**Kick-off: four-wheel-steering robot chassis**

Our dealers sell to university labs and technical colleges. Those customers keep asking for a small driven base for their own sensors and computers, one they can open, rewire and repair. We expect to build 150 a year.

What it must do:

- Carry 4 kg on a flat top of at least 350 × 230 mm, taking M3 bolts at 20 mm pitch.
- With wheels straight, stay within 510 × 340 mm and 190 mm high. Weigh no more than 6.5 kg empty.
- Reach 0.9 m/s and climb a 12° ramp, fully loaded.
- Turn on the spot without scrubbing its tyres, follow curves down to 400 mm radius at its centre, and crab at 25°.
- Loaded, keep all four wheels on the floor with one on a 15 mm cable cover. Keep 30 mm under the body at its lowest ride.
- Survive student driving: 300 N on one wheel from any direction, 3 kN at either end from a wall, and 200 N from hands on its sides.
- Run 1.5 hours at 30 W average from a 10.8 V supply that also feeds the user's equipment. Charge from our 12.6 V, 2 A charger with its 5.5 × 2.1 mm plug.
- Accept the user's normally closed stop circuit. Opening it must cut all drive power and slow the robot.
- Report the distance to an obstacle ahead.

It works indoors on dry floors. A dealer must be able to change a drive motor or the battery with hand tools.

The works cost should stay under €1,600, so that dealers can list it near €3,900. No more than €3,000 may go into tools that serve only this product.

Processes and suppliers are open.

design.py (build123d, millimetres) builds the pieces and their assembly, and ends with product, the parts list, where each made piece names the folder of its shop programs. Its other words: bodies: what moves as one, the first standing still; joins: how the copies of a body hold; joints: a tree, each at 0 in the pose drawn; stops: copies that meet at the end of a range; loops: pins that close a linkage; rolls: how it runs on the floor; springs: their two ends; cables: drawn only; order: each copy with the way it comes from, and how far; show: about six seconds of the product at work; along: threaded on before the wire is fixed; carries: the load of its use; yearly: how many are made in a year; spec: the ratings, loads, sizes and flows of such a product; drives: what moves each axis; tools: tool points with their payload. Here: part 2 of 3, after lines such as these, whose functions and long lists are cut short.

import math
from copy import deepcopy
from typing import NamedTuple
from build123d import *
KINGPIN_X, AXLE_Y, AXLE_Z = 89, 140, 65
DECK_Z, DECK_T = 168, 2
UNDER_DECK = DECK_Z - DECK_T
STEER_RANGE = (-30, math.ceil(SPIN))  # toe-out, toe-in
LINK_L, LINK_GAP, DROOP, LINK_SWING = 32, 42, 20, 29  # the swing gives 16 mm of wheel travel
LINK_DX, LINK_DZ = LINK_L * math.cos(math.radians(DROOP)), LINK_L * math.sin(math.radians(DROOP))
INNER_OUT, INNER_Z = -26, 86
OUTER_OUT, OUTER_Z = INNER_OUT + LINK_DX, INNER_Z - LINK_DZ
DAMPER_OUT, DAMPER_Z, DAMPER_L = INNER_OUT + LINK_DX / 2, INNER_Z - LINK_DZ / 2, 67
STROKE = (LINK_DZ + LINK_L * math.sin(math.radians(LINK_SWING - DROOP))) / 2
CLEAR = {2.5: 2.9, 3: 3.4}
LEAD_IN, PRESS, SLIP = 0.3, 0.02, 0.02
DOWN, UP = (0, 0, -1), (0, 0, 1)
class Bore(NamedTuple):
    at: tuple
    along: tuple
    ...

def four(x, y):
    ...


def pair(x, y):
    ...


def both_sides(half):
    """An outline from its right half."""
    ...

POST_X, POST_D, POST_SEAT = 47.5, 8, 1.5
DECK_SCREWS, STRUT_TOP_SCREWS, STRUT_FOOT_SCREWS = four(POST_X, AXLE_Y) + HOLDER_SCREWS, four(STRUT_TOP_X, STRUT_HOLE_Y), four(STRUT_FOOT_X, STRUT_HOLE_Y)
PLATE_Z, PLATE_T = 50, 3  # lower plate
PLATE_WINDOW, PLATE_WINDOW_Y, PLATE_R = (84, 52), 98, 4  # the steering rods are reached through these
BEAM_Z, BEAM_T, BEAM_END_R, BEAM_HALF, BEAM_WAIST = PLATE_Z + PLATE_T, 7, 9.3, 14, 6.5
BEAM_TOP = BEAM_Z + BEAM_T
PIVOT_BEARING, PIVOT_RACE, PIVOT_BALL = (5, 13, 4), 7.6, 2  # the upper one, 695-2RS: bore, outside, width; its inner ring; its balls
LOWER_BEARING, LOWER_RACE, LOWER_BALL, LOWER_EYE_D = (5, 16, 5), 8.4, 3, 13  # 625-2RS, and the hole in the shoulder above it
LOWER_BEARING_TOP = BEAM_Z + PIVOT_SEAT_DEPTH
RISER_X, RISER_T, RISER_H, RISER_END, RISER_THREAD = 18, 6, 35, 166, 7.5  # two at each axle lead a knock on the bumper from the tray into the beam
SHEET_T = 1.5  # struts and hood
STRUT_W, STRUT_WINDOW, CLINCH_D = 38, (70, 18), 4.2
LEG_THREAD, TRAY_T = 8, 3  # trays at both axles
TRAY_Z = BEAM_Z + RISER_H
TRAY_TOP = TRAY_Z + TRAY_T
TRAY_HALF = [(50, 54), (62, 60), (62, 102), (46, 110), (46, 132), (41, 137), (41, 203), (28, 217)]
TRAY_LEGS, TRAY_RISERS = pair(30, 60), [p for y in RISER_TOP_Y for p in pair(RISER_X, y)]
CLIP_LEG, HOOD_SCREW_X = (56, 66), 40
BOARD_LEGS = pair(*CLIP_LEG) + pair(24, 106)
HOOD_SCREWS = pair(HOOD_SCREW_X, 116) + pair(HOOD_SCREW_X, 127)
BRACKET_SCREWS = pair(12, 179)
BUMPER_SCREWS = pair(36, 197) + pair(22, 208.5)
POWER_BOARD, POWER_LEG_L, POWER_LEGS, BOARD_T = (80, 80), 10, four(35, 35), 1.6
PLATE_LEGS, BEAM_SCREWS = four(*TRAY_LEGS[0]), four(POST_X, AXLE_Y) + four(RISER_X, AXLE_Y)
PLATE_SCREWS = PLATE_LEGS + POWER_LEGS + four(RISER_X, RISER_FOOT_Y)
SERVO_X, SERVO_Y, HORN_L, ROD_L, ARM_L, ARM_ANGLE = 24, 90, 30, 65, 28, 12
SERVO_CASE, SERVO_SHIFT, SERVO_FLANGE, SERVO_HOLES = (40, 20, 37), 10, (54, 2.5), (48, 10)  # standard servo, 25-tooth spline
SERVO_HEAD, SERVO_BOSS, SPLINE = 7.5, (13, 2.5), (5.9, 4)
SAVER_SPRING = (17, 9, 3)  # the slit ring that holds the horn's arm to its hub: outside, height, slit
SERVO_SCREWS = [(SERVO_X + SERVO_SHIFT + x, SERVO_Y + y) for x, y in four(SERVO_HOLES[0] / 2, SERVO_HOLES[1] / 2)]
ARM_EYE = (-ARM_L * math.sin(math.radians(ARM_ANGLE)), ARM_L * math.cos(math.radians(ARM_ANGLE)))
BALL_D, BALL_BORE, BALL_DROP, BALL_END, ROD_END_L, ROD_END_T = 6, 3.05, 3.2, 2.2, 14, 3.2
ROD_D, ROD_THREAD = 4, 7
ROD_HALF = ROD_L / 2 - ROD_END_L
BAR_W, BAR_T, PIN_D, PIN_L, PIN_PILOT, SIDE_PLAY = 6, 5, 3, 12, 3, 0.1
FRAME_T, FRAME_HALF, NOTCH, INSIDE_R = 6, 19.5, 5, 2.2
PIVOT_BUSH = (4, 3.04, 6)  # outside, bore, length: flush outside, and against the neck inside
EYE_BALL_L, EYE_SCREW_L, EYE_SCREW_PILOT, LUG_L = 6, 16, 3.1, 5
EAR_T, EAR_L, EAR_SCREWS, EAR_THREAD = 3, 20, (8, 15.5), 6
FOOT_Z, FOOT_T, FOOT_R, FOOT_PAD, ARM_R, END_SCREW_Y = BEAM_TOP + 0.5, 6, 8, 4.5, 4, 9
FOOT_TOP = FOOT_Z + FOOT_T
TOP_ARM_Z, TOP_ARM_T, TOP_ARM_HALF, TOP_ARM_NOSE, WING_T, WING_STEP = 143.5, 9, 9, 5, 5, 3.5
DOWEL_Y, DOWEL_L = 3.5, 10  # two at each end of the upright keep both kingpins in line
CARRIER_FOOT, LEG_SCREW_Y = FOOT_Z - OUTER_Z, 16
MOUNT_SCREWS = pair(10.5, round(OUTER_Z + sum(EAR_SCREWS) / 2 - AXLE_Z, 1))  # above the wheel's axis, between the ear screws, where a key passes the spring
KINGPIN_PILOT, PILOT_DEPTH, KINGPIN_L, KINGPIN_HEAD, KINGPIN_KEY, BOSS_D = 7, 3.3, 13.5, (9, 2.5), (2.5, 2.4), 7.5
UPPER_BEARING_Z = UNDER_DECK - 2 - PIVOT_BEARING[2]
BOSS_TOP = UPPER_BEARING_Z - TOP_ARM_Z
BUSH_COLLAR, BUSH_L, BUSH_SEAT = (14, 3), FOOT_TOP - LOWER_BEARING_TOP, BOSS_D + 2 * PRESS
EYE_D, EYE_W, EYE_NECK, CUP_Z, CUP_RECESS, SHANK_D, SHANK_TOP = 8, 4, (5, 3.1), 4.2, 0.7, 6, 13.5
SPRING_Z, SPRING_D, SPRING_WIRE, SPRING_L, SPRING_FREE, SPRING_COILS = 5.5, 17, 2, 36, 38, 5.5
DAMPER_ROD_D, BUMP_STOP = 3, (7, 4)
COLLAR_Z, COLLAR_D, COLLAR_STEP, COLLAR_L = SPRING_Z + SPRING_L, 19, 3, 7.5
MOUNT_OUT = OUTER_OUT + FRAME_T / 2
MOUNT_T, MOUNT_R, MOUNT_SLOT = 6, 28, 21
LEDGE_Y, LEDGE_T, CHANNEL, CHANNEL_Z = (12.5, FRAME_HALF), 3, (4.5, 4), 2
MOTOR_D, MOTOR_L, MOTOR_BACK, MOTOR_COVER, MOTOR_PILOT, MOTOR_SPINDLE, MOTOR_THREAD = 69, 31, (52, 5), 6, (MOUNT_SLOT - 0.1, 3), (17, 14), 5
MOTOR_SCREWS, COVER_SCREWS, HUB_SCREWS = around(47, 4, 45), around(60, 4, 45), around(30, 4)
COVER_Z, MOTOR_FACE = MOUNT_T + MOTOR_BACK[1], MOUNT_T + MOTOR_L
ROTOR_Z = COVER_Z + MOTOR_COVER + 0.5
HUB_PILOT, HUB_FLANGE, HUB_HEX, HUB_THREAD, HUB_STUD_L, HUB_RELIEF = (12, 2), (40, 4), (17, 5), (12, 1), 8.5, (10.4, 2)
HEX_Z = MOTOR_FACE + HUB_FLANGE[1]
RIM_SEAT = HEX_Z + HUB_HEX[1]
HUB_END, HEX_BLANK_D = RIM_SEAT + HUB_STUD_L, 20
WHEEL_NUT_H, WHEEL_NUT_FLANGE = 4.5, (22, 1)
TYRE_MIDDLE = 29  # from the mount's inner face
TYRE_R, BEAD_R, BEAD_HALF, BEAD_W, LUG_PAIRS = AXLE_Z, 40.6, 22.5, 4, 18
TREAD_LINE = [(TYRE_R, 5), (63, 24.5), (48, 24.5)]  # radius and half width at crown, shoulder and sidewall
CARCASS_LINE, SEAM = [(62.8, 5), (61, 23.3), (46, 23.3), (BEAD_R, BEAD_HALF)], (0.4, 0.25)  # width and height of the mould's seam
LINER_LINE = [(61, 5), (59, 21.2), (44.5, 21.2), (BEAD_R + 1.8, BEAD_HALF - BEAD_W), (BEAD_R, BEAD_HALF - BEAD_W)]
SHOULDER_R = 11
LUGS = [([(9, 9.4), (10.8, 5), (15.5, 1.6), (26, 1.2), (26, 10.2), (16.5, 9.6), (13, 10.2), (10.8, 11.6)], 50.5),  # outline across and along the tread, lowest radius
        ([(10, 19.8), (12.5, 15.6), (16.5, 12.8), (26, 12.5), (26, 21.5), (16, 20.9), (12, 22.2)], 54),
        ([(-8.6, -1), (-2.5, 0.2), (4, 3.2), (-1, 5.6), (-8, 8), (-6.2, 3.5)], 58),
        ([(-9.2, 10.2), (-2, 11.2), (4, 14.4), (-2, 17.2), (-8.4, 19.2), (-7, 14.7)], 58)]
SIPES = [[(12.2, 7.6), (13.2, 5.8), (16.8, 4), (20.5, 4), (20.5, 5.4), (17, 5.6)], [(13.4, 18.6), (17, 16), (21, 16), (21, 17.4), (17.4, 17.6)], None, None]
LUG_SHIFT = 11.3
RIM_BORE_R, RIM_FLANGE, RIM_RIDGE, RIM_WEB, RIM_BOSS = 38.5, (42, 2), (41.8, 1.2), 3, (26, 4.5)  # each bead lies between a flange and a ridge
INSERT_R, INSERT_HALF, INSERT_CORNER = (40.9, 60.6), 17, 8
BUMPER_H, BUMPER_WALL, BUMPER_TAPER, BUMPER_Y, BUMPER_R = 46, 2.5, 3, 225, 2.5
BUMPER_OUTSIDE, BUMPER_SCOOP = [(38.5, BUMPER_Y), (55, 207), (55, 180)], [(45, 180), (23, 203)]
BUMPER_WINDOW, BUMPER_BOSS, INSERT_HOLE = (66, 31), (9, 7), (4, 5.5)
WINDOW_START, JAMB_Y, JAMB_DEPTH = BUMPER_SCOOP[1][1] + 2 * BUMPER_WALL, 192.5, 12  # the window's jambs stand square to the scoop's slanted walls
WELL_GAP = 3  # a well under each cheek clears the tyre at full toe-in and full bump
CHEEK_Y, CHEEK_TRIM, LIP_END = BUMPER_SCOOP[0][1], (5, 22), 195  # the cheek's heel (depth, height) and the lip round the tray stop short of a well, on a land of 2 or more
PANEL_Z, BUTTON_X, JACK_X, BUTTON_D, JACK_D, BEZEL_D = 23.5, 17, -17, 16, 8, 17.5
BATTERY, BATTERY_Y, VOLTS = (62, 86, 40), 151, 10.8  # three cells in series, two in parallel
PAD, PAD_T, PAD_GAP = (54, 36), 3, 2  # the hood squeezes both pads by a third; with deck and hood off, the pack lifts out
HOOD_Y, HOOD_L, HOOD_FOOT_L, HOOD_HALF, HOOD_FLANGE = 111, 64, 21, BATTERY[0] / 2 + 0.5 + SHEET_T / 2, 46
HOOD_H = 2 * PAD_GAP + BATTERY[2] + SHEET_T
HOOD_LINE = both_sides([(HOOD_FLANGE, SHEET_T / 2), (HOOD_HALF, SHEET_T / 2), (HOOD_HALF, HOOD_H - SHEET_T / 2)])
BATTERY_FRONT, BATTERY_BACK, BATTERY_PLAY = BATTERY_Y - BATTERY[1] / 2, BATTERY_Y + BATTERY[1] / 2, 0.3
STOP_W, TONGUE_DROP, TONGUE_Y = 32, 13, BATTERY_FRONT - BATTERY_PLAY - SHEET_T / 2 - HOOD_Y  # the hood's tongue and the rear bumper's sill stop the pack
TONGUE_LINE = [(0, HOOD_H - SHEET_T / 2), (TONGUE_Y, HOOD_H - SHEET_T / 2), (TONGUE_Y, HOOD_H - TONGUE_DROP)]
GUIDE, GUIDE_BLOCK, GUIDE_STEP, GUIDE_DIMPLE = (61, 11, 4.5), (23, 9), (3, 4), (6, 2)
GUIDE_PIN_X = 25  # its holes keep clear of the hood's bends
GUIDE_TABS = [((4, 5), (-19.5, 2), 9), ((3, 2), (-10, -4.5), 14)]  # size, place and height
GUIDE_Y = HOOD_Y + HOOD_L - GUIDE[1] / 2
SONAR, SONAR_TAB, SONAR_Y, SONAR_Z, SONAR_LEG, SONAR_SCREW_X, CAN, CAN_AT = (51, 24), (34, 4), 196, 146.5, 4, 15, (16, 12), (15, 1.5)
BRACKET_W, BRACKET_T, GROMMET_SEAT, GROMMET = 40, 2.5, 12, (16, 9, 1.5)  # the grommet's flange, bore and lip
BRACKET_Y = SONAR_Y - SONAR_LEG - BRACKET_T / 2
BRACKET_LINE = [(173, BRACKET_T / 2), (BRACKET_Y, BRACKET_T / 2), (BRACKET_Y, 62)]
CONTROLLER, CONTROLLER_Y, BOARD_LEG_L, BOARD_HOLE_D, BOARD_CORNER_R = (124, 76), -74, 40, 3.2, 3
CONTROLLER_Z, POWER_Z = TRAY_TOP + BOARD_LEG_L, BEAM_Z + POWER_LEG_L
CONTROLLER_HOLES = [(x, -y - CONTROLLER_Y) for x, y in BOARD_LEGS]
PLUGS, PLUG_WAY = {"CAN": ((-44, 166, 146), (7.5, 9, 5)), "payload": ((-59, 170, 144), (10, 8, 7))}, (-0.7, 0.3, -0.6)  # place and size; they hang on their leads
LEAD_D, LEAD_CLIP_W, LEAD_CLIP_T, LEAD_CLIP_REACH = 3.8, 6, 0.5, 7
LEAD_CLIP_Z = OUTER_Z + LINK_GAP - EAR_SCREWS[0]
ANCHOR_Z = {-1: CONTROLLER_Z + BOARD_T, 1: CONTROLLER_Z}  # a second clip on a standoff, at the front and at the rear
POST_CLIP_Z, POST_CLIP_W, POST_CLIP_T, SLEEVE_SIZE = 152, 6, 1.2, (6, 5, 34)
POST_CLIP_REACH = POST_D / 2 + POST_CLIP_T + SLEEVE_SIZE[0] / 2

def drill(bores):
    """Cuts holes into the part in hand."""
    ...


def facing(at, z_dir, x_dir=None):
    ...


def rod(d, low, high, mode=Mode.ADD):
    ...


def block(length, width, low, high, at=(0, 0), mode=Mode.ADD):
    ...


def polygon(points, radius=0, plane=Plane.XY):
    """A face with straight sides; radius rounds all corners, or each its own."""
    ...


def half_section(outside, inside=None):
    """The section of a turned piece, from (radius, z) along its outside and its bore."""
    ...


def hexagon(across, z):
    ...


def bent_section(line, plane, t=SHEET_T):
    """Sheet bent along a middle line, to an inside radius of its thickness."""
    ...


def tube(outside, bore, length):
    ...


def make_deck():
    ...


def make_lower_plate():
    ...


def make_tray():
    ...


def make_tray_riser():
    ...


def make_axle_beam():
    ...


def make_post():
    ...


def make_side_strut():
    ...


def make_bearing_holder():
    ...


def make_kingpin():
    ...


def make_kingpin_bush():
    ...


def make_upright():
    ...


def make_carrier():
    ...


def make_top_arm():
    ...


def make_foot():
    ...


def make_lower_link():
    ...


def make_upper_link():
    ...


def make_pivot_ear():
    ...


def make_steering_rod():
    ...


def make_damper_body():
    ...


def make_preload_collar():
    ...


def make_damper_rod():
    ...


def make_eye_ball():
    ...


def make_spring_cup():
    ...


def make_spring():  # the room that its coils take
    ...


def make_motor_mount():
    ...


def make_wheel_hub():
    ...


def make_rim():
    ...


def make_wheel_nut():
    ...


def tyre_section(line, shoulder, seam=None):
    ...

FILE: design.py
def make_tyre():
    with BuildPart() as carcass:
        revolve(tyre_section(CARCASS_LINE, SHOULDER_R - 1.2, SEAM), Axis.Z)
        revolve(tyre_section(LINER_LINE, SHOULDER_R - 1), Axis.Z, mode=Mode.SUBTRACT)
    with BuildPart() as tread:
        revolve(tyre_section(TREAD_LINE, SHOULDER_R), Axis.Z)
        revolve(tyre_section(CARCASS_LINE, SHOULDER_R - 1.2, SEAM), Axis.Z, mode=Mode.SUBTRACT)
    lugs = []
    for (outline, lowest), sipe in zip(LUGS, SIPES):
        middle = sum(t for _, t in outline) / len(outline)
        root = Plane((-lowest, middle, 0), x_dir=(0, 0, -1), z_dir=(-1, 0, 0))
        with BuildPart() as lug:
            extrude(polygon(outline, plane=root), TYRE_R + 1 - lowest)
            if sipe:
                extrude(polygon(sipe, plane=root), TYRE_R + 1 - lowest, mode=Mode.SUBTRACT)
            add(tread.part, mode=Mode.INTERSECT)
        for flip, along in ((0, middle), (180, middle - LUG_SHIFT)):
            lugs += [place * Rot(flip, 0, 0) * Rot(0, 0, math.degrees(along / TYRE_R)) * deepcopy(lug.part.solid()) for place in PolarLocations(0, LUG_PAIRS)]
    with BuildPart() as tyre:
        add(carcass.part.fuse(*lugs, glue=True))
    return tyre.part


def make_tyre_insert():
    low, high = INSERT_R
    with BuildPart() as insert:
        revolve(polygon([(low + 0.4, -INSERT_HALF), (high - 0.6, -INSERT_HALF), (high, 0), (high - 0.6, INSERT_HALF), (low + 0.4, INSERT_HALF), (low, 0)], [3, INSERT_CORNER, 0, INSERT_CORNER, 3, 0], Plane.XZ), Axis.Z)
    return insert.part


# ================================================================ bumpers and what holds battery and sonar
def bumper_section(z, wall=0):
    draft = BUMPER_TAPER * (1 - z / BUMPER_H)
    half = [(x - draft, y) for x, y in BUMPER_OUTSIDE] + BUMPER_SCOOP
    radii = [BUMPER_R, BUMPER_R, 4, 6, 10]
    with BuildSketch(Plane.XY.offset(z)) as section:
        add(polygon(both_sides(half), radii + radii[::-1] if not wall else 0))
        if wall:
            offset(amount=-wall, kind=Kind.INTERSECTION)
    return section.sketch


def wheel_wells(gap):
    """The room that both tyres take at full toe-in and full bump, and a gap round it."""
    (crown, crown_half), (shoulder, half), _ = TREAD_LINE
    with BuildPart() as tyre:
        revolve(polygon([(0, -half - gap), (shoulder + gap, -half - gap), (crown + gap, -crown_half), (crown + gap, half), (0, half)], [0, SHOULDER_R + gap, 0, 0, 0], Plane.XZ), Axis.Z)
    well = Pos(KINGPIN_X, AXLE_Y, AXLE_Z + 2 * STROKE - TRAY_Z) * Rot(0, 0, STEER_RANGE[1]) * facing((MOUNT_OUT + TYRE_MIDDLE, 0, 0), (1, 0, 0), DOWN) * tyre.part
    return [well, well.mirror(Plane.YZ)]


def bumper(panel_holes, sill=False):
    boss_top = TRAY_T + BUMPER_BOSS[1]
    with BuildPart() as hollow:
        loft([bumper_section(TRAY_T, BUMPER_WALL), bumper_section(BUMPER_H - BUMPER_WALL, BUMPER_WALL)], ruled=True)
        add(wheel_wells(WELL_GAP + BUMPER_WALL), mode=Mode.SUBTRACT)
    with BuildPart() as shell:
        loft([bumper_section(0), bumper_section(BUMPER_H)], ruled=True)
        chamfer(shell.faces().sort_by(Axis.Z)[-1].edges(), 0.5)
        add(wheel_wells(WELL_GAP), mode=Mode.SUBTRACT)
        add(hollow.part, mode=Mode.SUBTRACT)  # its floor leads a knock into the tray's edge
        with BuildSketch(Plane.XZ.offset(-WINDOW_START)) as window:
            with Locations((0, boss_top + BUMPER_WINDOW[1] / 2)):
                RectangleRounded(*BUMPER_WINDOW, 4)
        extrude(amount=20, mode=Mode.SUBTRACT)
        for side in (1, -1):
            extrude(Pos(0, JAMB_Y - WINDOW_START) * window.sketch, JAMB_DEPTH, dir=Vector(side, 1).normalized(), mode=Mode.SUBTRACT)
        with Locations(*BUMPER_SCREWS):
            rod(BUMPER_BOSS[0], TRAY_T, boss_top)
        if sill:
            near, far = BATTERY_BACK + BATTERY_PLAY, BUMPER_SCOOP[1][1] + BUMPER_WALL
            block(STOP_W, BUMPER_WALL, TRAY_T, boss_top + 3, (0, near + BUMPER_WALL / 2))
            block(STOP_W, far - near, boss_top - BUMPER_WALL, boss_top, (0, (near + far) / 2))
        extrude(offset(polygon(both_sides(TRAY_HALF), 3), 0.4), TRAY_T, mode=Mode.SUBTRACT)
        heel = [(CHEEK_Y, 0), (LIP_END, 0), (LIP_END, TRAY_T), (CHEEK_Y + CHEEK_TRIM[0], TRAY_T), (CHEEK_Y, CHEEK_TRIM[1])]
        extrude(polygon(heel, plane=Plane.YZ), BUMPER_OUTSIDE[-1][0], both=True, mode=Mode.SUBTRACT)
        drill([Bore((x, y, TRAY_T), UP, *INSERT_HOLE) for x, y in BUMPER_SCREWS])
        drill([Bore((x, BUMPER_Y, PANEL_Z), (0, -1, 0), d + 0.3, BUMPER_WALL) for x, d in panel_holes])
    return shell.part


def make_front_bumper():
    return bumper([(0, BUTTON_D)])


def make_rear_bumper():
    return bumper([(BUTTON_X, BUTTON_D), (JACK_X, JACK_D)], sill=True)


HOOD_SLANT = (8, HOOD_H - 10)  # heights between which the hood's sides widen


def make_battery_hood():
    with BuildPart() as hood:
        extrude(bent_section(HOOD_LINE, Plane.XZ), HOOD_L, dir=(0, 1, 0))
        extrude(polygon([(HOOD_FOOT_L, 0), (HOOD_L, 0), (HOOD_L, HOOD_SLANT[1]), (HOOD_FOOT_L, HOOD_SLANT[0])], plane=Plane.YZ), HOOD_FLANGE, both=True, mode=Mode.SUBTRACT)
        extrude(bent_section(TONGUE_LINE, Plane.YZ), STOP_W / 2, both=True)
        drill([Bore((x, y - HOOD_Y, SHEET_T), DOWN, CLEAR[3], SHEET_T) for x, y in HOOD_SCREWS])
        drill([Bore((x, y - HOOD_Y, HOOD_H), DOWN, CLINCH_D, SHEET_T) for x, y in pair(GUIDE_PIN_X, GUIDE_Y)])
    return hood.part


def make_battery_pad():
    with BuildPart() as pad:
        extrude(pad_outline(), PAD_T)
    return pad.part


def pad_outline():
    with BuildSketch() as outline:
        RectangleRounded(*PAD, PLATE_R)
    return outline.sketch


def make_lead_guide():
    length, width, height = GUIDE
    with BuildPart() as guide:
        with BuildSketch():
            RectangleRounded(length, width, 3.5)
        extrude(amount=height)
        block(GUIDE_BLOCK[0], width, height, GUIDE_BLOCK[1])
        block(*GUIDE_STEP, height, GUIDE_BLOCK[1], ((GUIDE_BLOCK[0] - GUIDE_STEP[0]) / 2, (GUIDE_STEP[1] - width) / 2), Mode.SUBTRACT)
        for size, at, top in GUIDE_TABS:
            block(*size, height, top, at)
        with Locations((0, (width - GUIDE_DIMPLE[0]) / 2 - 1)):
            rod(GUIDE_DIMPLE[0], GUIDE_BLOCK[1] - GUIDE_DIMPLE[1], GUIDE_BLOCK[1], Mode.SUBTRACT)
        with Locations(*pair(GUIDE_PIN_X, 0)):
            rod(CLINCH_D + 0.4, 0, height, Mode.SUBTRACT)
    return guide.part


def make_sonar_bracket():
    with BuildPart() as bracket:
        extrude(bent_section(BRACKET_LINE, Plane.YZ, BRACKET_T), BRACKET_W / 2, both=True)
        drill([Bore((0, BRACKET_Y + BRACKET_T / 2, PANEL_Z - TRAY_T), (0, -1, 0), GROMMET_SEAT, BRACKET_T)])
        drill([Bore((x, y, BRACKET_T), DOWN, CLEAR[3], BRACKET_T) for x, y in BRACKET_SCREWS])
        drill([Bore((x, BRACKET_Y + BRACKET_T / 2, z), (0, -1, 0), CLEAR[2.5], BRACKET_T) for x, z in pair(SONAR_SCREW_X, SONAR_Z - TRAY_TOP)])
    return bracket.part


def board(size, holes):
    with BuildPart() as laminate:
        with BuildSketch():
            RectangleRounded(*size, BOARD_CORNER_R)
            with Locations(*holes):
                Circle(BOARD_HOLE_D / 2, mode=Mode.SUBTRACT)
        extrude(amount=BOARD_T)
    return laminate.part


def make_controller_board():
    return board(CONTROLLER, CONTROLLER_HOLES)


def make_power_board():
    return board(POWER_BOARD, POWER_LEGS)


# ================================================================ bought parts
def make_screw(standard, d, length):
    tip = [(d / 2 - LEAD_IN, -length), (d / 2, LEAD_IN - length)]
    head, height = {"ISO4762": (1.8 * d + 0.1 * (d == 3), d), "ISO7380": (1.9 * d, 0.55 * d), "ISO10642": (2.24 * d, 0), "ISO4026": (d, 0)}[standard]
    with BuildPart() as screw:
        if standard == "ISO4762":
            revolve(half_section([*tip, (d / 2, 0), (head / 2, 0), (head / 2, 0.9 * height), (head / 2 - 0.1 * d, height)]), Axis.Z)
        elif standard == "ISO7380":
            with BuildSketch(Plane.XZ):
                with BuildLine():
                    Polyline((0.4 * d, height), (0, height), (0, -length), *tip, (d / 2, 0), (head / 2, 0), (head / 2, 0.15 * height))
                    RadiusArc((head / 2, 0.15 * height), (0.4 * d, height), -d)
                make_face()
            revolve(axis=Axis.Z)
        elif standard == "ISO10642":
            revolve(half_section([*tip, (d / 2, (d - head) / 2), (head / 2, 0)]), Axis.Z)
        else:
            revolve(half_section([*tip, (d / 2, 0)]), Axis.Z)
        key = {"ISO4762": d - 0.5, "ISO4026": d / 2}.get(standard, d - 1)
        extrude(hexagon(key, height), -0.4 * d, mode=Mode.SUBTRACT)
    return screw.part


def make_dowel(length, centres=0):
    with BuildPart() as dowel:
        rod(PIN_D, 0, length)
        chamfer(dowel.edges().filter_by(GeomType.CIRCLE), LEAD_IN)
        if centres:
            drill([Bore((0, 0, z), way, centres, 0.4, blind=True) for z, way in ((0, UP), (length, DOWN))])
    return dowel.part


def make_bearing_ring(outer, size=PIVOT_BEARING, race=PIVOT_RACE, ball=PIVOT_BALL):  # the row of balls is drawn as one ring in the outer race
    bore, outside, width = size
    with BuildPart() as ring:
        add(tube(outside, race + 0.4, width) if outer else tube(race, bore, width))
        with Locations((0, 0, width / 2)):
            Torus((bore + outside) / 4, ball / 2 + SLIP * (not outer), mode=Mode.ADD if outer else Mode.SUBTRACT)
    return ring.part


def make_open_ring(bore, outside, thickness, gap):
    with BuildPart() as clip:
        add(tube(outside, bore, thickness))
        block(outside, gap, 0, thickness, (outside / 2, 0), Mode.SUBTRACT)
    return clip.part


def make_standoff(length, stud=0):
    with BuildPart() as leg:
        extrude(hexagon(5.5, 0), length)
        rod(3, length - LEG_THREAD, length, Mode.SUBTRACT)
        if stud:
            rod(3, -stud, 0)
        else:
            rod(3, 0, LEG_THREAD, Mode.SUBTRACT)
    return leg.part


def make_clinch_nut():
    with BuildPart() as nut:
        rod(6.3, 0, 1.5)
        rod(CLINCH_D, -0.9, 0)
        rod(3, -0.9, 1.5, Mode.SUBTRACT)
    return nut.part


def make_insert():
    with BuildPart() as insert:
        rod(INSERT_HOLE[0], -4, 0)
        rod(3, -4, 0, Mode.SUBTRACT)
    return insert.part


def make_panel_nut(thread, across, height):
    with BuildPart() as nut:
        extrude(hexagon(across, 0), height)
        rod(thread, 0, height, Mode.SUBTRACT)
    return nut.part


def make_motor_stator():
    cover_top = COVER_Z + MOTOR_COVER
    with BuildPart() as stator:
        rod(MOTOR_D, COVER_Z, cover_top)
        rod(MOTOR_BACK[0], MOUNT_T, COVER_Z)
        chamfer(stator.edges().filter_by(GeomType.CIRCLE).filter_by(lambda edge: edge.radius > MOTOR_BACK[0] / 2), 0.5)
        rod(MOTOR_PILOT[0], MOUNT_T - MOTOR_PILOT[1], MOUNT_T)
        rod(MOTOR_SPINDLE[0], cover_top, cover_top + MOTOR_SPINDLE[1])
        with Locations(*MOTOR_SCREWS):
            rod(3, MOUNT_T, MOUNT_T + MOTOR_THREAD, Mode.SUBTRACT)
        with Locations(*COVER_SCREWS):
            rod(3, COVER_Z, cover_top, Mode.SUBTRACT)
    return stator.part


def make_motor_rotor():
    with BuildPart() as rotor:
        rod(MOTOR_D, ROTOR_Z, MOTOR_FACE)
        chamfer(rotor.edges().filter_by(GeomType.CIRCLE), 0.5)
        rod(MOTOR_SPINDLE[0] + 0.1, ROTOR_Z, ROTOR_Z + MOTOR_SPINDLE[1] - 0.4, Mode.SUBTRACT)
        rod(HUB_PILOT[0], MOTOR_FACE - HUB_PILOT[1] - 0.5, MOTOR_FACE, Mode.SUBTRACT)
        with Locations(*HUB_SCREWS):
            rod(3, MOTOR_FACE - MOTOR_THREAD, MOTOR_FACE, Mode.SUBTRACT)
    return rotor.part


def make_servo():
    """Head down, with its lugs on z = 0 and its spline on the z axis."""
    length, width, height = SERVO_CASE
    with BuildPart() as case:
        block(length, width, -SERVO_HEAD, height - SERVO_HEAD, (SERVO_SHIFT, 0))
        fillet(case.edges().filter_by(Axis.Z), 1.5)
        block(SERVO_FLANGE[0], width - 2, 0, SERVO_FLANGE[1], (SERVO_SHIFT, 0))
        rod(SERVO_BOSS[0], -SERVO_HEAD - SERVO_BOSS[1], -SERVO_HEAD)
        rod(SPLINE[0] + 0.1, -SERVO_HEAD - SERVO_BOSS[1], 0, Mode.SUBTRACT)
        with Locations(*[(x - SERVO_X, y - SERVO_Y) for x, y in SERVO_SCREWS]):
            rod(3.6, 0, SERVO_FLANGE[1], Mode.SUBTRACT)
    return case.part


SPLINE_END = -SERVO_HEAD - SERVO_BOSS[1] - SPLINE[1]
HORN_FLOOR = 1.5

def make_servo_spline():  # its 25 teeth, and the horn's, are drawn as a plain round
    with BuildPart() as spline:
        rod(SPLINE[0], SPLINE_END, -0.1)
        rod(3, SPLINE_END, SPLINE_END + 6, Mode.SUBTRACT)
    return spline.part


def make_servo_horn():
    seat = TRAY_TOP + SPLINE_END - FOOT_Z
    with BuildPart() as horn:
        with BuildSketch():
            with Locations((HORN_L / 2, 0)):
                SlotCenterToCenter(HORN_L, 2 * ARM_R)
        extrude(amount=FOOT_T)
        rod(SERVO_BOSS[0], 0, seat + SPLINE[1] - 0.5)
        rod(SPLINE[0], seat, seat + SPLINE[1], Mode.SUBTRACT)
        rod(3.2, 0, seat, Mode.SUBTRACT)
        rod(6.5, 0, seat - HORN_FLOOR, Mode.SUBTRACT)
        drill([Bore((HORN_L, 0, FOOT_T), DOWN, 3, FOOT_T)])
    return horn.part


def make_rod_end():
    with BuildPart() as eye:
        Cylinder(4.7, ROD_END_T)
        with Locations(Plane.YZ):
            rod(5.5, 3.6, ROD_END_L)
            rod(3, ROD_END_L - ROD_THREAD - 1, ROD_END_L, Mode.SUBTRACT)
        Sphere(BALL_D / 2 + 0.04, mode=Mode.SUBTRACT)
    return eye.part


def make_rod_end_ball():
    with BuildPart() as ball:
        Sphere(BALL_D / 2)
        block(BALL_D, BALL_D, -BALL_D, -BALL_END, mode=Mode.SUBTRACT)
        rod(4.6, 2, BALL_DROP)
        rod(BALL_BORE, -BALL_END, BALL_DROP, Mode.SUBTRACT)
    return ball.part


def make_battery():
    with BuildPart() as pack:
        block(BATTERY[0], BATTERY[1], 0, BATTERY[2])
        fillet(pack.edges(), 4)
    return pack.part


def make_sonar_board():
    with BuildPart() as module:
        with BuildSketch():
            RectangleRounded(*SONAR, 3.5)
            with Locations((0, -SONAR[1] / 2)):
                RectangleRounded(SONAR_TAB[0], 2 * SONAR_TAB[1], 1)
        extrude(amount=BOARD_T)
        with Locations(*pair(SONAR_SCREW_X, 0)):
            rod(5, -SONAR_LEG, 0)
            rod(2.5, -SONAR_LEG, 0, Mode.SUBTRACT)
        with Locations(*[(x, y, BOARD_T) for x, y in pair(4, -8)]):
            Box(1.2, 2.4, 1)
    return module.part


def make_sonar_can():
    d, length = CAN
    with BuildPart() as can:
        rod(d, 0, length)
        fillet(can.edges().sort_by(Axis.Z)[-1], 0.6)
        rod(d - 3, length - 1.5, length, Mode.SUBTRACT)
    return can.part


def make_sonar_mesh():
    with BuildPart() as mesh:
        rod(CAN[0] - 3, 0, 0.6)
    return mesh.part


def make_plug(length, width, height):
    with BuildPart() as plug:
        Box(length, width, height)
        block(1.2, width + 1.4, -height / 2, height / 2, (0.6 - length / 2, 0))
        for y in (-width / 4, width / 4):
            block(length - 2, 1, height / 2, height / 2 + 0.7, (1, y))  # keys
    return plug.part


def make_grommet():
    flange, bore, lip = GROMMET
    with BuildPart() as grommet:
        rod(flange, -lip, BRACKET_T + lip)
        rod(bore, -lip, BRACKET_T + lip, Mode.SUBTRACT)
        fillet(grommet.edges().filter_by(GeomType.CIRCLE), lip - 0.5)
        add(tube(2 * flange, GROMMET_SEAT, BRACKET_T), mode=Mode.SUBTRACT)
    return grommet.part


def make_lead_clip():
    with BuildPart() as clip:
        block(LEAD_CLIP_REACH + LEAD_CLIP_W / 2, LEAD_CLIP_W, 0, 2 * LEAD_CLIP_T, ((LEAD_CLIP_REACH - LEAD_CLIP_W / 2) / 2, 0))
        with Locations(facing((LEAD_CLIP_REACH, 0, LEAD_CLIP_T + LEAD_D / 2), (0, 1, 0))):
            Cylinder(LEAD_D / 2 + LEAD_CLIP_T, LEAD_CLIP_W)
            Cylinder(LEAD_D / 2, LEAD_CLIP_W, mode=Mode.SUBTRACT)
        rod(CLEAR[3], 0, 2 * LEAD_CLIP_T, Mode.SUBTRACT)
    return clip.part


def make_post_clip():
    """Springs onto a post along z, and holds leads along y."""
    with BuildPart() as clip:
        Cylinder(POST_D / 2 + POST_CLIP_T, POST_CLIP_W)
        with Locations(facing((-POST_CLIP_REACH, 0, 0), (0, 1, 0))):
            Cylinder(SLEEVE_SIZE[0] / 2 + POST_CLIP_T, POST_CLIP_W)
            Cylinder(SLEEVE_SIZE[0] / 2, POST_CLIP_W, mode=Mode.SUBTRACT)
        Cylinder(POST_D / 2, POST_CLIP_W, mode=Mode.SUBTRACT)
        Box(POST_D, 0.7 * POST_D, POST_CLIP_W, align=(Align.MIN, Align.CENTER, Align.CENTER), mode=Mode.SUBTRACT)
    return clip.part


def make_panel_body():
    """A 16 mm vandal-proof body, as lamp and button have it."""
    with BuildPart() as body:
        revolve(half_section([(6.5, -20), (6.5, -12), (BUTTON_D / 2, -12), (BUTTON_D / 2, 0), (BEZEL_D / 2, 0), (BEZEL_D / 2, 0.5), (7, 1.8)]), Axis.Z)
        rod(12.6, -1, 1.8, Mode.SUBTRACT)
        for x in (-3, 3):
            block(0.6, 2.8, -22.5, -20, (x, 0))
    return body.part


def make_panel_face(groove):
    with BuildPart() as face:
        rod(12.6, -1, 1.8)
        fillet(face.edges().sort_by(Axis.Z)[-1], 0.8)
        if groove:
            with Locations((0, 0, 1.5)):
                add(tube(10.6, 9.4, 0.3), mode=Mode.SUBTRACT)
    return face.part


def make_jack():
    with BuildPart() as jack:
        revolve(half_section([(3.25, -13), (3.25, -8), (JACK_D / 2, -8), (JACK_D / 2, 0), (5, 0), (5, 2)]), Axis.Z)
        with Locations((0, 0, -7)):
            add(tube(5.7, 2, 9), mode=Mode.SUBTRACT)
    return jack.part


CAP_RING_T, PORT_CAP_H, TETHER_REACH = 1, 5.5, 11.5


def make_port_cap():
    with BuildPart() as cap:
        rod(12.5, CAP_RING_T + 0.5, PORT_CAP_H)
        fillet(cap.edges().sort_by(Axis.Z)[-1], 1)
        block(4.5, 4, 4, 5.2, (0, -7.5))  # finger tab
        rod(9.7, CAP_RING_T, CAP_RING_T + 2, Mode.SUBTRACT)  # grips the socket's flange
    return cap.part


def make_cap_tether():
    cap = make_port_cap()
    with BuildPart() as tether:
        with BuildSketch(Plane.YZ):
            with Locations((TETHER_REACH / 2, PORT_CAP_H / 2)):
                SlotOverall(TETHER_REACH, PORT_CAP_H)
                SlotOverall(TETHER_REACH - 2 * CAP_RING_T, PORT_CAP_H - 2 * CAP_RING_T, mode=Mode.SUBTRACT)
        extrude(amount=1.8, both=True)
        rod(10, 0, PORT_CAP_H, Mode.SUBTRACT)
        add(cap, mode=Mode.SUBTRACT)
        add(tube(14.5, JACK_D, CAP_RING_T))
    return tether.part


# ================================================================ where the copies stand
class Corner(NamedTuple):
    number: int
    name: str
    side: int
    end: int

    @property
    def hand(self):
        """The way to the middle of the robot, along the corner's own y."""
        return -self.side * self.end

    @property
    def place(self):
        return Location((self.side * KINGPIN_X, self.end * AXLE_Y, 0), (0, 0, 90 - 90 * self.side))

    def point(self, out, y, z):
        return [self.side * (KINGPIN_X + out), self.end * AXLE_Y + self.side * y, z]

    def way(self, out, y, z):
        return [self.side * out, self.side * y, z]

    def copies(self, name, *which):
        count = len(corner_places(self)[name])
        return [f"{name}-{self.number * count + k + 1}" for k in which or range(count)]


CORNERS = [Corner(0, "front left", 1, -1), Corner(1, "front right", -1, -1), Corner(2, "rear left", 1, 1), Corner(3, "rear right", -1, 1)]


def horn_eye():
    """Where horn and rod meet with the wheel straight: out and toward the middle from the kingpin."""
    servo, arm = Vector(SERVO_X - KINGPIN_X, AXLE_Y - SERVO_Y), Vector(*ARM_EYE)
    span = (arm - servo).length
    spread = math.degrees(math.acos((HORN_L ** 2 + span ** 2 - ROD_L ** 2) / (2 * HORN_L * span)))
    return servo + (arm - servo).normalized().rotate(Axis.Z, -spread) * HORN_L


def corner_places(corner, known={}):
    """Every copy of one corner, in its frame: x outboard from the kingpin, z up from the floor."""
    hand = corner.hand
    if hand in known:
        return known[hand]
    outboard = lambda out, z: facing((out, 0, z), (1, 0, 0), (0, 1, 0))
    drive, damper = outboard(MOUNT_OUT, AXLE_Z), Pos(DAMPER_OUT, 0, DAMPER_Z)
    on_axle = lambda z, spots=((0, 0),), way=UP: [drive * facing((x, y, z), way) for x, y in spots]
    along_y = lambda out, z, length: facing((out, -length / 2, z), (0, 1, 0))
    link = lambda z: facing((INNER_OUT, 0, z), (LINK_DZ, 0, LINK_DX), (LINK_DX, 0, -LINK_DZ)) * Pos(0, 0, -BAR_W / 2)
    pivots = [(out, z + lift, way) for out, z in ((INNER_OUT, INNER_Z), (OUTER_OUT, OUTER_Z)) for lift, way in ((0, 1), (LINK_GAP, -1))]
    ears = [facing((out, s * FRAME_HALF, z), (0, s, 0), (0, 0, way)) for out, z, way in pivots for s in (-1, 1)]
    under_clip = (6 + (hand > 0), EAR_SCREWS[0])  # the ear and the screw that hold the motor lead's clip
    servo = Vector(SERVO_X - KINGPIN_X, hand * (AXLE_Y - SERVO_Y))
    eyes = [Vector(ARM_EYE[0], hand * ARM_EYE[1]), Vector(horn_eye().X, hand * horn_eye().Y)]
    ball = Vector(0, 0, FOOT_Z - BALL_DROP)
    known[hand] = {
        "Upright": [outboard(INNER_OUT - FRAME_T / 2, INNER_Z)],
        "Top arm": [Pos(0, 0, TOP_ARM_Z)],
        "Top arm screw": [Pos(INNER_OUT, s * END_SCREW_Y, TOP_ARM_Z + WING_T) for s in (-1, 1)],
        "Foot": [Pos(0, 0, FOOT_Z) if hand > 0 else facing((0, 0, FOOT_TOP), DOWN, (1, 0, 0))],
        "Foot screw": [facing((INNER_OUT, s * END_SCREW_Y, FOOT_Z), DOWN) for s in (-1, 1)],
        "Dowel": [Pos(INNER_OUT, s * DOWEL_Y, z - DOWEL_L / 2) for z in (FOOT_TOP, TOP_ARM_Z) for s in (-1, 1)],
        "Kingpin bush": [Pos(0, 0, LOWER_BEARING_TOP)],
        "Kingpin": [facing((0, 0, LOWER_BEARING_TOP - LOWER_BEARING[2]), DOWN), Pos(0, 0, UPPER_BEARING_Z + PIVOT_BEARING[2])],
        "Lower bearing inner": (lower_bearing := [Pos(0, 0, LOWER_BEARING_TOP - LOWER_BEARING[2])]),
        "Lower bearing outer": lower_bearing,
        "Upper bearing inner": (upper_bearing := [Pos(0, 0, UPPER_BEARING_Z)]),
        "Upper bearing outer": upper_bearing,
        "Bearing holder": [facing((0, 0, UNDER_DECK), DOWN, (1, hand, 0))],
        "Lower link": [link(INNER_Z)], "Upper link": [link(INNER_Z + LINK_GAP)],
        "Eye screw": [along_y(DAMPER_OUT, DAMPER_Z, -EYE_SCREW_L), facing((DAMPER_OUT, -hand * EYE_SCREW_L / 2, DAMPER_Z + DAMPER_L), (0, -hand, 0))],
        "Eye ball": [along_y(DAMPER_OUT, DAMPER_Z + z, 0) for z in (0, DAMPER_L)],
        "Pivot ear": ears,
        "Pivot pin": [ear * Pos(0, 0, EAR_T - PIN_L) for ear in ears],
        "Pivot bush": [ear * Pos(0, 0, -SIDE_PLAY - PIVOT_BUSH[2]) for ear in ears],
        "Ear screw": [ear * Pos(x, 0, EAR_T + 2 * LEAD_CLIP_T * ((k, x) == under_clip)) for k, ear in enumerate(ears) for x in EAR_SCREWS],
        "Lead clip": [facing((OUTER_OUT, hand * (FRAME_HALF + EAR_T), LEAD_CLIP_Z), (0, hand, 0), (-1, 0, 0))],
        "Damper rod": [damper], "Damper body": [damper], "Spring cup": [damper],
        "Bump stop": [damper * Pos(0, 0, SHANK_TOP)],
        "Preload collar": [damper * Pos(0, 0, COLLAR_Z)],
        "Spring": [damper * Pos(0, 0, SPRING_Z)],
        "Carrier": [outboard(OUTER_OUT - FRAME_T / 2, OUTER_Z)],
        "Carrier screw": on_axle(-FRAME_T, MOUNT_SCREWS, DOWN),
        "Leg screw": [facing((OUTER_OUT, s * LEG_SCREW_Y, FOOT_Z - LEDGE_T), DOWN) for s in (-1, 1)],
        "Motor mount": [drive], "Motor stator": [drive], "Motor rotor": [drive], "Wheel hub": [drive],
        "Motor screw": on_axle(0, MOTOR_SCREWS, DOWN),
        "Cover screw": on_axle(COVER_Z, COVER_SCREWS, DOWN),
        "Hub screw": on_axle(HEX_Z, HUB_SCREWS),
        "Rim": (wheel := [drive * Pos(0, 0, TYRE_MIDDLE)]), "Tyre": wheel, "Tyre insert": wheel,
        "Wheel nut": [drive * Pos(0, 0, RIM_SEAT + RIM_WEB)],
        "Servo": (servos := [Pos(servo.X, servo.Y, TRAY_TOP)]), "Servo spline": servos,
        "Servo screw": [Pos(x - KINGPIN_X, AXLE_Y * hand - y * hand, TRAY_TOP + SERVO_FLANGE[1]) for x, y in SERVO_SCREWS],
        "Servo horn": [horn := facing((servo.X, servo.Y, FOOT_Z), UP, eyes[1] - servo)],
        "Saver spring": [horn * Pos(0, 0, FOOT_T)],
        "Horn screw": [facing((servo.X, servo.Y, TRAY_TOP + SPLINE_END - HORN_FLOOR), DOWN)],
        "Steering rod": [facing((eyes[0] + eyes[1]) / 2 + ball, eyes[0] - eyes[1])],
        "Rod end": [facing(a + ball, UP, b - a) for a, b in (eyes, eyes[::-1])],
        "Rod end ball": [Pos(eye + ball) for eye in eyes],
        "Ball screw": [facing(eye + ball - Vector(0, 0, BALL_END), DOWN) for eye in eyes],
    }
    return known[hand]


def corners(name):
    return [corner.place * place for corner in CORNERS for place in corner_places(corner)[name]]


def at_level(spots, z, way=UP):
    return [facing((x, y, z), way) for x, y in spots]


def at_ends(spots):
    return [(end * x, end * y) for end in (-1, 1) for x, y in spots]


FRONT, REAR = Rot(0, 0, 180), Location()
SONAR_PLACE = facing((0, -SONAR_Y, SONAR_Z), (0, -1, 0), (1, 0, 0))
LAMP_PLACE = facing((0, -BUMPER_Y, TRAY_Z + PANEL_Z), (0, -1, 0), (1, 0, 0))
BUTTON_PLACE, JACK_PLACE = (facing((x, BUMPER_Y, TRAY_Z + PANEL_Z), (0, 1, 0), (-1, 0, 0)) for x in (BUTTON_X, JACK_X))
BEHIND_PANEL = Pos(0, 0, -BUMPER_WALL) * Rot(180, 0, 0)
SONAR_PLUG_X, SONAR_PLUG = -SONAR[0] / 2 - 1, (8, 11, 5)
ANCHORS = [Pos(c.side * CLIP_LEG[0], c.end * CLIP_LEG[1], ANCHOR_Z[c.end]) * Rot(0, 0, 90 - 90 * c.side) for c in CORNERS]
POST_CLIPS = [Pos(side * POST_X, AXLE_Y, POST_CLIP_Z) * Rot(0, 0, 90 - 90 * side) for side in (1, -1)]
SLEEVE_START = Vector(POST_X - POST_CLIP_REACH, AXLE_Y - POST_CLIP_W, POST_CLIP_Z)

if __name__ == "__main__":
    sunk_6, sunk_8, sunk_10, sunk_12, sunk_16 = (make_screw("ISO10642", 3, length) for length in (6, 8, 10, 12, 16))
    button_5, button_6, button_8, button_10 = (make_screw("ISO7380", 3, length) for length in (5, 6, 8, 10))
    panel_body, panel_nut, lead_clip = make_panel_body(), make_panel_nut(BUTTON_D, 19, 2.5), make_lead_clip()
    hang = lambda name: facing(PLUGS[name][0], Vector(PLUG_WAY).cross(Vector(DOWN)), PLUG_WAY) * make_plug(*PLUGS[name][1])
    put = lambda piece, places: [place * piece for place in places]
    assembly = Compound(children=[
        Pos(0, 0, UNDER_DECK) * make_deck(),  # Deck-1
        Pos(0, 0, PLATE_Z) * make_lower_plate(),  # Lower plate-1
        *put(make_axle_beam(), [Pos(0, end * AXLE_Y, BEAM_Z) for end in (-1, 1)]),  # Axle beam
        *put(make_post(), at_level(four(POST_X, AXLE_Y), BEAM_TOP - POST_SEAT)),  # Post
        *put(make_side_strut(), [Pos(0, 0, BEAM_Z) * turn for turn in (REAR, FRONT)]),  # Side strut
        *put(make_clinch_nut(), at_level(STRUT_FOOT_SCREWS, BEAM_Z + SHEET_T) + at_level(STRUT_TOP_SCREWS, UNDER_DECK - SHEET_T, DOWN)),  # Clinch nut
        *put(make_standoff(RISER_H), at_level(PLATE_LEGS, BEAM_Z)),  # Tray leg
        *put(make_tray_riser(), [turn * facing((x - RISER_T / 2, 0, BEAM_Z), (1, 0, 0), (0, 1, 0)) for turn in (FRONT, REAR) for x in (RISER_X, -RISER_X)]),  # Tray riser
        *put(make_tray(), [Pos(0, 0, TRAY_Z) * turn for turn in (FRONT, REAR)]),  # Tray
        *put(sunk_8, at_level(DECK_SCREWS, DECK_Z)),  # Deck screw
        *put(sunk_8, at_level(PLATE_SCREWS, PLATE_Z, DOWN)),  # Plate screw
        *put(sunk_6, at_level(STRUT_FOOT_SCREWS, PLATE_Z, DOWN) + at_level(STRUT_TOP_SCREWS, DECK_Z)),  # Strut screw
        *put(sunk_16, at_level(BEAM_SCREWS, PLATE_Z, DOWN)),  # Beam screw
        *put(sunk_8, at_level(at_ends(TRAY_LEGS + TRAY_RISERS), TRAY_TOP)),  # Tray screw
        *put(make_upright(), corners("Upright")),  # Upright
        *put(make_dowel(DOWEL_L), corners("Dowel")),  # Dowel
        *put(make_top_arm(), corners("Top arm")),  # Top arm
        *put(make_screw("ISO4762", 3, 12), corners("Top arm screw")),  # Top arm screw
        *put(make_foot(), corners("Foot")),  # Foot
        *put(sunk_12, corners("Foot screw")),  # Foot screw
        *put(make_kingpin_bush(), corners("Kingpin bush")),  # Kingpin bush
        *put(make_kingpin(), corners("Kingpin")),  # Kingpin
        *put(make_bearing_ring(False, LOWER_BEARING, LOWER_RACE, LOWER_BALL), corners("Lower bearing inner")),  # Lower bearing inner
        *put(make_bearing_ring(True, LOWER_BEARING, LOWER_RACE, LOWER_BALL), corners("Lower bearing outer")),  # Lower bearing outer
        *put(make_bearing_ring(outer=False), corners("Upper bearing inner")),  # Upper bearing inner
        *put(make_bearing_ring(outer=True), corners("Upper bearing outer")),  # Upper bearing outer
        *put(make_bearing_holder(), corners("Bearing holder")),  # Bearing holder
        *put(make_lower_link(), corners("Lower link")),  # Lower link
        *put(make_upper_link(), corners("Upper link")),  # Upper link
        *put(tube(*PIVOT_BUSH), corners("Pivot bush")),  # Pivot bush
        *put(make_pivot_ear(), corners("Pivot ear")),  # Pivot ear
        *put(make_dowel(PIN_L, centres=1.4), corners("Pivot pin")),  # Pivot pin
        *put(button_8, corners("Ear screw")),  # Ear screw
        *put(lead_clip, corners("Lead clip")),  # Lead clip
        *put(make_damper_body(), corners("Damper body")),  # Damper body
        *put(make_damper_rod(), corners("Damper rod")),  # Damper rod
        *put(make_eye_ball(), corners("Eye ball")),  # Eye ball
        *put(make_screw("ISO4026", 3, EYE_SCREW_L), corners("Eye screw")),  # Eye screw
        *put(tube(BUMP_STOP[0], DAMPER_ROD_D, BUMP_STOP[1]), corners("Bump stop")),  # Bump stop
        *put(make_spring_cup(), corners("Spring cup")),  # Spring cup
        *put(make_preload_collar(), corners("Preload collar")),  # Preload collar
        *put(make_spring(), corners("Spring")),  # Spring
        *put(make_carrier(), corners("Carrier")),  # Carrier
        *put(sunk_10, corners("Carrier screw")),  # Carrier screw
        *put(make_screw("ISO4762", 2.5, 8), corners("Leg screw")),  # Leg screw
        *put(make_motor_mount(), corners("Motor mount")),  # Motor mount
        *put(make_motor_stator(), corners("Motor stator")),  # Motor stator
        *put(make_motor_rotor(), corners("Motor rotor")),  # Motor rotor
        *put(button_5, corners("Cover screw")),  # Cover screw
        *put(sunk_10, corners("Motor screw")),  # Motor screw
        *put(make_wheel_hub(), corners("Wheel hub")),  # Wheel hub
        *put(sunk_8, corners("Hub screw")),  # Hub screw
        *put(make_rim(), corners("Rim")),  # Rim
        *put(make_tyre(), corners("Tyre")),  # Tyre
        *put(make_tyre_insert(), corners("Tyre insert")),  # Tyre insert
        *put(make_wheel_nut(), corners("Wheel nut")),  # Wheel nut
        *put(make_servo(), corners("Servo")),  # Servo
        *put(make_servo_spline(), corners("Servo spline")),  # Servo spline
        *put(button_6, corners("Servo screw")),  # Servo screw
        *put(make_servo_horn(), corners("Servo horn")),  # Servo horn
        *put(make_open_ring(SERVO_BOSS[0], *SAVER_SPRING), corners("Saver spring")),  # Saver spring
        *put(button_6, corners("Horn screw")),  # Horn screw
        *put(make_steering_rod(), corners("Steering rod")),  # Steering rod
        *put(make_rod_end(), corners("Rod end")),  # Rod end
        *put(make_rod_end_ball(), corners("Rod end ball")),  # Rod end ball
        *put(button_10, corners("Ball screw")),  # Ball screw
        Pos(0, 0, TRAY_Z) * FRONT * make_front_bumper(),  # Front bumper-1
        Pos(0, 0, TRAY_Z) * make_rear_bumper(),  # Rear bumper-1
        *put(make_insert(), at_level(at_ends(BUMPER_SCREWS), TRAY_TOP, DOWN)),  # Bumper insert
        *put(button_8, at_level(at_ends(BUMPER_SCREWS), TRAY_Z, DOWN)),  # Bumper screw
        LAMP_PLACE * panel_body,  # Lamp-1
        LAMP_PLACE * make_panel_face(groove=False),  # Lamp lens-1
        BUTTON_PLACE * panel_body,  # Power button-1
        BUTTON_PLACE * make_panel_face(groove=True),  # Button face-1
        *put(panel_nut, [LAMP_PLACE * BEHIND_PANEL, BUTTON_PLACE * BEHIND_PANEL]),  # Panel nut
        JACK_PLACE * Pos(0, 0, CAP_RING_T) * make_jack(),  # Charging socket-1
        JACK_PLACE * make_cap_tether(),  # Cap tether-1
        JACK_PLACE * make_port_cap(),  # Socket cap-1
        JACK_PLACE * BEHIND_PANEL * make_panel_nut(JACK_D, 13, 4),  # Socket nut-1
        Pos(0, 0, TRAY_TOP) * FRONT * make_sonar_bracket(),  # Sonar bracket-1
        *put(button_6, at_level(at_ends(BRACKET_SCREWS)[:2], TRAY_TOP + BRACKET_T)),  # Bracket screw
        facing((0, BRACKET_T / 2 - BRACKET_Y, TRAY_Z + PANEL_Z), (0, -1, 0)) * make_grommet(),  # Grommet-1
        SONAR_PLACE * make_sonar_board(),  # Sonar board-1
        *put(make_sonar_can(), [SONAR_PLACE * Pos(x, y, BOARD_T) for x, y in pair(*CAN_AT)]),  # Sonar can
        *put(make_sonar_mesh(), [SONAR_PLACE * Pos(x, y, BOARD_T + CAN[1] - 1.5) for x, y in pair(*CAN_AT)]),  # Sonar mesh
        SONAR_PLACE * Pos(SONAR_PLUG_X, 0, -2.5) * Rot(180, 0, 0) * make_plug(*SONAR_PLUG),  # Sonar socket-1
        *put(make_screw("ISO7380", 2.5, 6), [SONAR_PLACE * facing((x, y, -SONAR_LEG - BRACKET_T), DOWN) for x, y in pair(SONAR_SCREW_X, 0)]),  # Sonar screw
        *put(make_battery_pad(), [Pos(0, HOOD_Y + HOOD_L - PAD[1] / 2, TRAY_TOP + z) for z in (0, HOOD_H - SHEET_T - PAD_T)]),  # Battery pad
        Pos(0, BATTERY_Y, TRAY_TOP + PAD_GAP) * make_battery(),  # Battery-1
        Pos(0, HOOD_Y, TRAY_TOP) * make_battery_hood(),  # Battery hood-1
        *put(button_5, at_level(HOOD_SCREWS, TRAY_TOP + SHEET_T)),  # Hood screw
        *put(tube(CLINCH_D, 3, SHEET_T + GUIDE[2]), at_level(pair(GUIDE_PIN_X, GUIDE_Y), TRAY_TOP + HOOD_H - SHEET_T)),  # Guide standoff
        Pos(0, GUIDE_Y, TRAY_TOP + HOOD_H) * make_lead_guide(),  # Lead guide-1
        *put(button_5, at_level(pair(GUIDE_PIN_X, GUIDE_Y), TRAY_TOP + HOOD_H + GUIDE[2])),  # Guide screw
        *put(make_standoff(BOARD_LEG_L, 6), at_level(at_ends(BOARD_LEGS)[:6], TRAY_TOP)),  # Board leg
        Pos(0, CONTROLLER_Y, CONTROLLER_Z) * make_controller_board(),  # Controller board-1
        *put(make_standoff(POWER_LEG_L), at_level(POWER_LEGS, BEAM_Z)),  # Power leg
        Pos(0, 0, POWER_Z) * make_power_board(),  # Power board-1
        *put(button_6, at_level(at_ends(BOARD_LEGS)[2:4], CONTROLLER_Z + BOARD_T) + at_level(POWER_LEGS, POWER_Z + BOARD_T)),  # Board screw
        *put(lead_clip, ANCHORS),  # Anchor clip
        *put(button_8, [place * Pos(0, 0, 2 * LEAD_CLIP_T) for place in ANCHORS]),  # Anchor screw
        *put(make_post_clip(), POST_CLIPS),  # Post clip
        facing(SLEEVE_START, (0, 1, 0)) * tube(*SLEEVE_SIZE),  # Lead sleeve-1
        hang("payload"),  # Payload plug-1
        hang("CAN"),  # CAN plug-1
    ])


# ================================================================ the product
def named(name, *numbers):
    return [f"{name}-{n}" for n in numbers]


def first(name, count):
    return named(name, *range(1, count + 1))


def made(material, finish, *names, **more):
    return {name: {"folder": name.lower().replace(" ", "_"), "material": material, "finish": finish, **more} for name in names}


def bought(what, *names, **more):
    return {name: {"bought": what, **more} for name in names}


def thread(male, d, pitch, start, end):
    return {"male": male, "d": d, "pitch": pitch, "from": list(start), "to": list(end)}


def along_z(male, d, pitch, start, end, spots=((0, 0),)):
    return [thread(male, d, pitch, (x, y, start), (x, y, end)) for x, y in spots]


def standoff(length, stud=0):
    through = length < 2 * LEG_THREAD
    ends = along_z(True, 3, 0.5, 0, -stud) if stud else [] if through else along_z(False, 3, 0.5, 0, LEG_THREAD)
    return {"bought": f"hexagon brass standoff M3 x {length}, {'male' if stud else 'female'}-female", "material": "brass", "finish": "brass", "threads": along_z(False, 3, 0.5, length, 0 if through else length - LEG_THREAD) + ends}


ALLOY, SHEET, BLACK, DARK = "aluminium 6061-T6", "aluminium 5052-H32", "#141416 paint", "blackened steel"
MOTOR_NAME = "direct-drive brushless hub motor 7015, 69 x 31, 7.4 to 24 V, 0.3 N m/A, 2 ohm, with its driver and magnetic encoder inside, RS-485"
SERVO_NAME = "digital servo 40 x 20, steel gears, 6 V 2.1 A, 3.1 N m, 0.14 s per 60 degrees"
HORN_NAME = "servo saver horn, 25 teeth, 30 mm, gives way at 2 N m"
DAMPER_NAME = "oil-filled damper for a 1:10 model car, 67 mm between ball ends, threaded body"
WHEEL_NAME = "wheel for a 1:8 model car, 130 x 49, 17 mm hexagon, with foam insert and glued tyre"
SONAR_NAME, ROD_END_NAME = "ultrasonic range module 5 V 0.1 W", "rod end M3 with a 3 mm bore in its ball"
LAMP_NAME, BUTTON_NAME = "panel LED lamp 16 mm, 12 V 0.2 W", "latching push button 16 mm, 12 V 2 A"
PANEL_THREAD = along_z(True, BUTTON_D, 1, 0, -12)
pieces = {
    **made(SHEET, "#434446 paint", "Deck"),
    **made(SHEET, BLACK, "Side strut", "Battery hood", "Sonar bracket"),
    **made(ALLOY, "#141416 anodised", "Lower plate", "Tray", "Tray riser", "Motor mount"),
    **made(ALLOY, "aluminium", "Axle beam", "Post", "Bearing holder", "Upright", "Carrier", "Foot", "Lower link", "Upper link", "Pivot ear"),
    **made(ALLOY, "aluminium", "Wheel hub", threads=along_z(True, *HUB_THREAD, RIM_SEAT + HUB_RELIEF[1], HUB_END)),
    **made(ALLOY, "aluminium", "Top arm", threads=along_z(False, 4, 0.7, BOSS_TOP - PILOT_DEPTH, BOSS_TOP - 11)),
    **made("stainless steel 303", "stainless steel", "Kingpin", threads=along_z(True, 4, 0.7, -KINGPIN_PILOT - 1.5, -KINGPIN_L)),
    **made("brass C360", "brass", "Kingpin bush", threads=along_z(False, 4, 0.7, PILOT_DEPTH, BUSH_L + BUSH_COLLAR[1])),
    **made("brass C360", "brass", "Steering rod", threads=[t for s in (1, -1) for t in along_z(True, 3, 0.5, s * (ROD_HALF + 1.1), s * (ROD_HALF + ROD_THREAD))]),
    **made("stainless steel 304", "stainless steel", "Spring"),
    **made("foam", "grey foam", "Battery pad"),
    **made("PA12", "#2a2a2c plastic", "Front bumper", "Rear bumper"),
    **made("PETG", "white plastic", "Lead guide"),
    **made("FR4", "#15171a plastic", "Controller board", "Power board"),
    # Every screw and kingpin that enters metal goes in with medium threadlocker.
    **bought("ISO10642 M3x6", "Strut screw", finish=DARK),
    **bought("ISO10642 M3x8", "Deck screw", finish=DARK),
    **bought("ISO10642 M3x8", "Plate screw", "Tray screw", "Hub screw"),
    **bought("ISO10642 M3x10", "Carrier screw", "Motor screw"),
    **bought("ISO10642 M3x12", "Foot screw"),
    **bought("ISO10642 M3x16", "Beam screw"),
    **bought("ISO4762 M3x12", "Top arm screw", finish=DARK),
    **bought("ISO4762 M2.5x8", "Leg screw", finish="stainless steel"),
    **bought("ISO7380 M3x8", "Ear screw", "Bumper screw", finish=DARK),
    **bought("ISO7380 M3x8", "Anchor screw"),
    **bought("ISO7380 M3x6", "Servo screw", "Horn screw", "Board screw", "Bracket screw"),
    **bought("ISO7380 M3x5", "Hood screw", "Guide screw", finish=DARK),
    **bought("ISO7380 M3x10", "Ball screw"),
    **bought("ISO7380 M2.5x6", "Sonar screw"),
    **bought(f"ISO4026 M3x{EYE_SCREW_L}", "Eye screw", finish="stainless steel"),  # the pin of a damper's eye: it clamps nothing, and its threadlocker keeps it
    **bought(f"ISO2338 3x{DOWEL_L}", "Dowel"),
    **bought(f"hardened stainless dowel pin ISO 8734 C1, 3 m6 x {PIN_L}", "Pivot pin", material="stainless steel 420", finish="stainless steel"),
    **bought("CLINCH M3", "Clinch nut"), **bought("STANDOFF M3x6", "Guide standoff"), **bought("INSERT M3x4", "Bumper insert"),
    **bought("ball bearing 625-2RS, 5 x 16 x 5, static rating 0.6 kN or more", "Lower bearing inner", "Lower bearing outer", material="steel", finish="steel"),
    **bought("BEARING 695", "Upper bearing inner", "Upper bearing outer"),
    **bought("plain bush 3 x 4 x 6, sintered bronze", "Pivot bush", material="bronze", finish="brass"),
    **bought("aluminium P-clip for a 3.8 mm cable, M3", "Lead clip", "Anchor clip", material="aluminium", finish="aluminium"),
    **bought("cable clip for an 8 mm rod and a 6 mm bundle", "Post clip", material="PA6", finish="black plastic"),
    **bought("PVC sleeving 5 x 0.5", "Lead sleeve", material="PVC", finish="black rubber", flexible=True),
    **bought("open grommet for a 12 mm hole, 9 mm bore", "Grommet", material="rubber EPDM", finish="black rubber"),
    "Tray leg": standoff(RISER_H), "Board leg": standoff(BOARD_LEG_L, 6), "Power leg": standoff(POWER_LEG_L),
    **bought(MOTOR_NAME, "Motor stator", material="aluminium", finish="#141416 anodised", grams=228, threads=along_z(False, 3, 0.5, MOUNT_T, MOUNT_T + MOTOR_THREAD, MOTOR_SCREWS)),
    **bought(MOTOR_NAME, "Motor rotor", material="aluminium", finish="#141416 anodised", grams=130, threads=along_z(False, 3, 0.5, MOTOR_FACE, MOTOR_FACE - MOTOR_THREAD, HUB_SCREWS)),
    **bought(MOTOR_NAME, "Cover screw", material="steel", finish="zinc steel", grams=0.5),
    **bought(WHEEL_NAME, "Rim", material="PA6", finish="#dfe1e2 plastic", grams=46),
    **bought(WHEEL_NAME, "Tyre", material="rubber NR", finish="black rubber", grams=108),
    **bought(WHEEL_NAME, "Tyre insert", material="foam", finish="grey foam", grams=12),
    **bought("serrated wheel nut M12 x 1, 17 across flats", "Wheel nut", material="aluminium", finish="aluminium", threads=along_z(False, *HUB_THREAD, 0, WHEEL_NUT_H)),
    **bought(DAMPER_NAME, "Damper body", material="aluminium", finish="aluminium", grams=11),
    **bought(DAMPER_NAME, "Preload collar", material="aluminium", finish="aluminium", grams=3),
    **bought(DAMPER_NAME, "Damper rod", material="steel", finish="stainless steel", grams=4),
    **bought(DAMPER_NAME, "Eye ball", material="steel", finish="steel", grams=0.7),
    **bought(DAMPER_NAME, "Bump stop", material="rubber NBR", finish="black rubber", grams=0.2),
    **bought("slotted spring cup 17 mm, for the damper's lower end", "Spring cup", material="aluminium", finish="aluminium"),
    **bought(SERVO_NAME, "Servo", material="PA6-GF30", finish="black plastic", grams=66),
    **bought(SERVO_NAME, "Servo spline", material="steel", finish="steel", grams=2, threads=along_z(False, 3, 0.5, SPLINE_END, SPLINE_END + 6)),

    **bought(HORN_NAME, "Servo horn", material="aluminium", finish="aluminium", grams=9, threads=along_z(False, 3, 0.5, 0, FOOT_T, [(HORN_L, 0)])),
    **bought(HORN_NAME, "Saver spring", material="spring steel", finish=DARK, grams=6),
    **bought(ROD_END_NAME, "Rod end", material="PA6", finish="black plastic", threads=[thread(False, 3, 0.5, (ROD_END_L, 0, 0), (ROD_END_L - ROD_THREAD - 1, 0, 0))]),
    **bought(ROD_END_NAME, "Rod end ball", material="steel", finish="steel"),
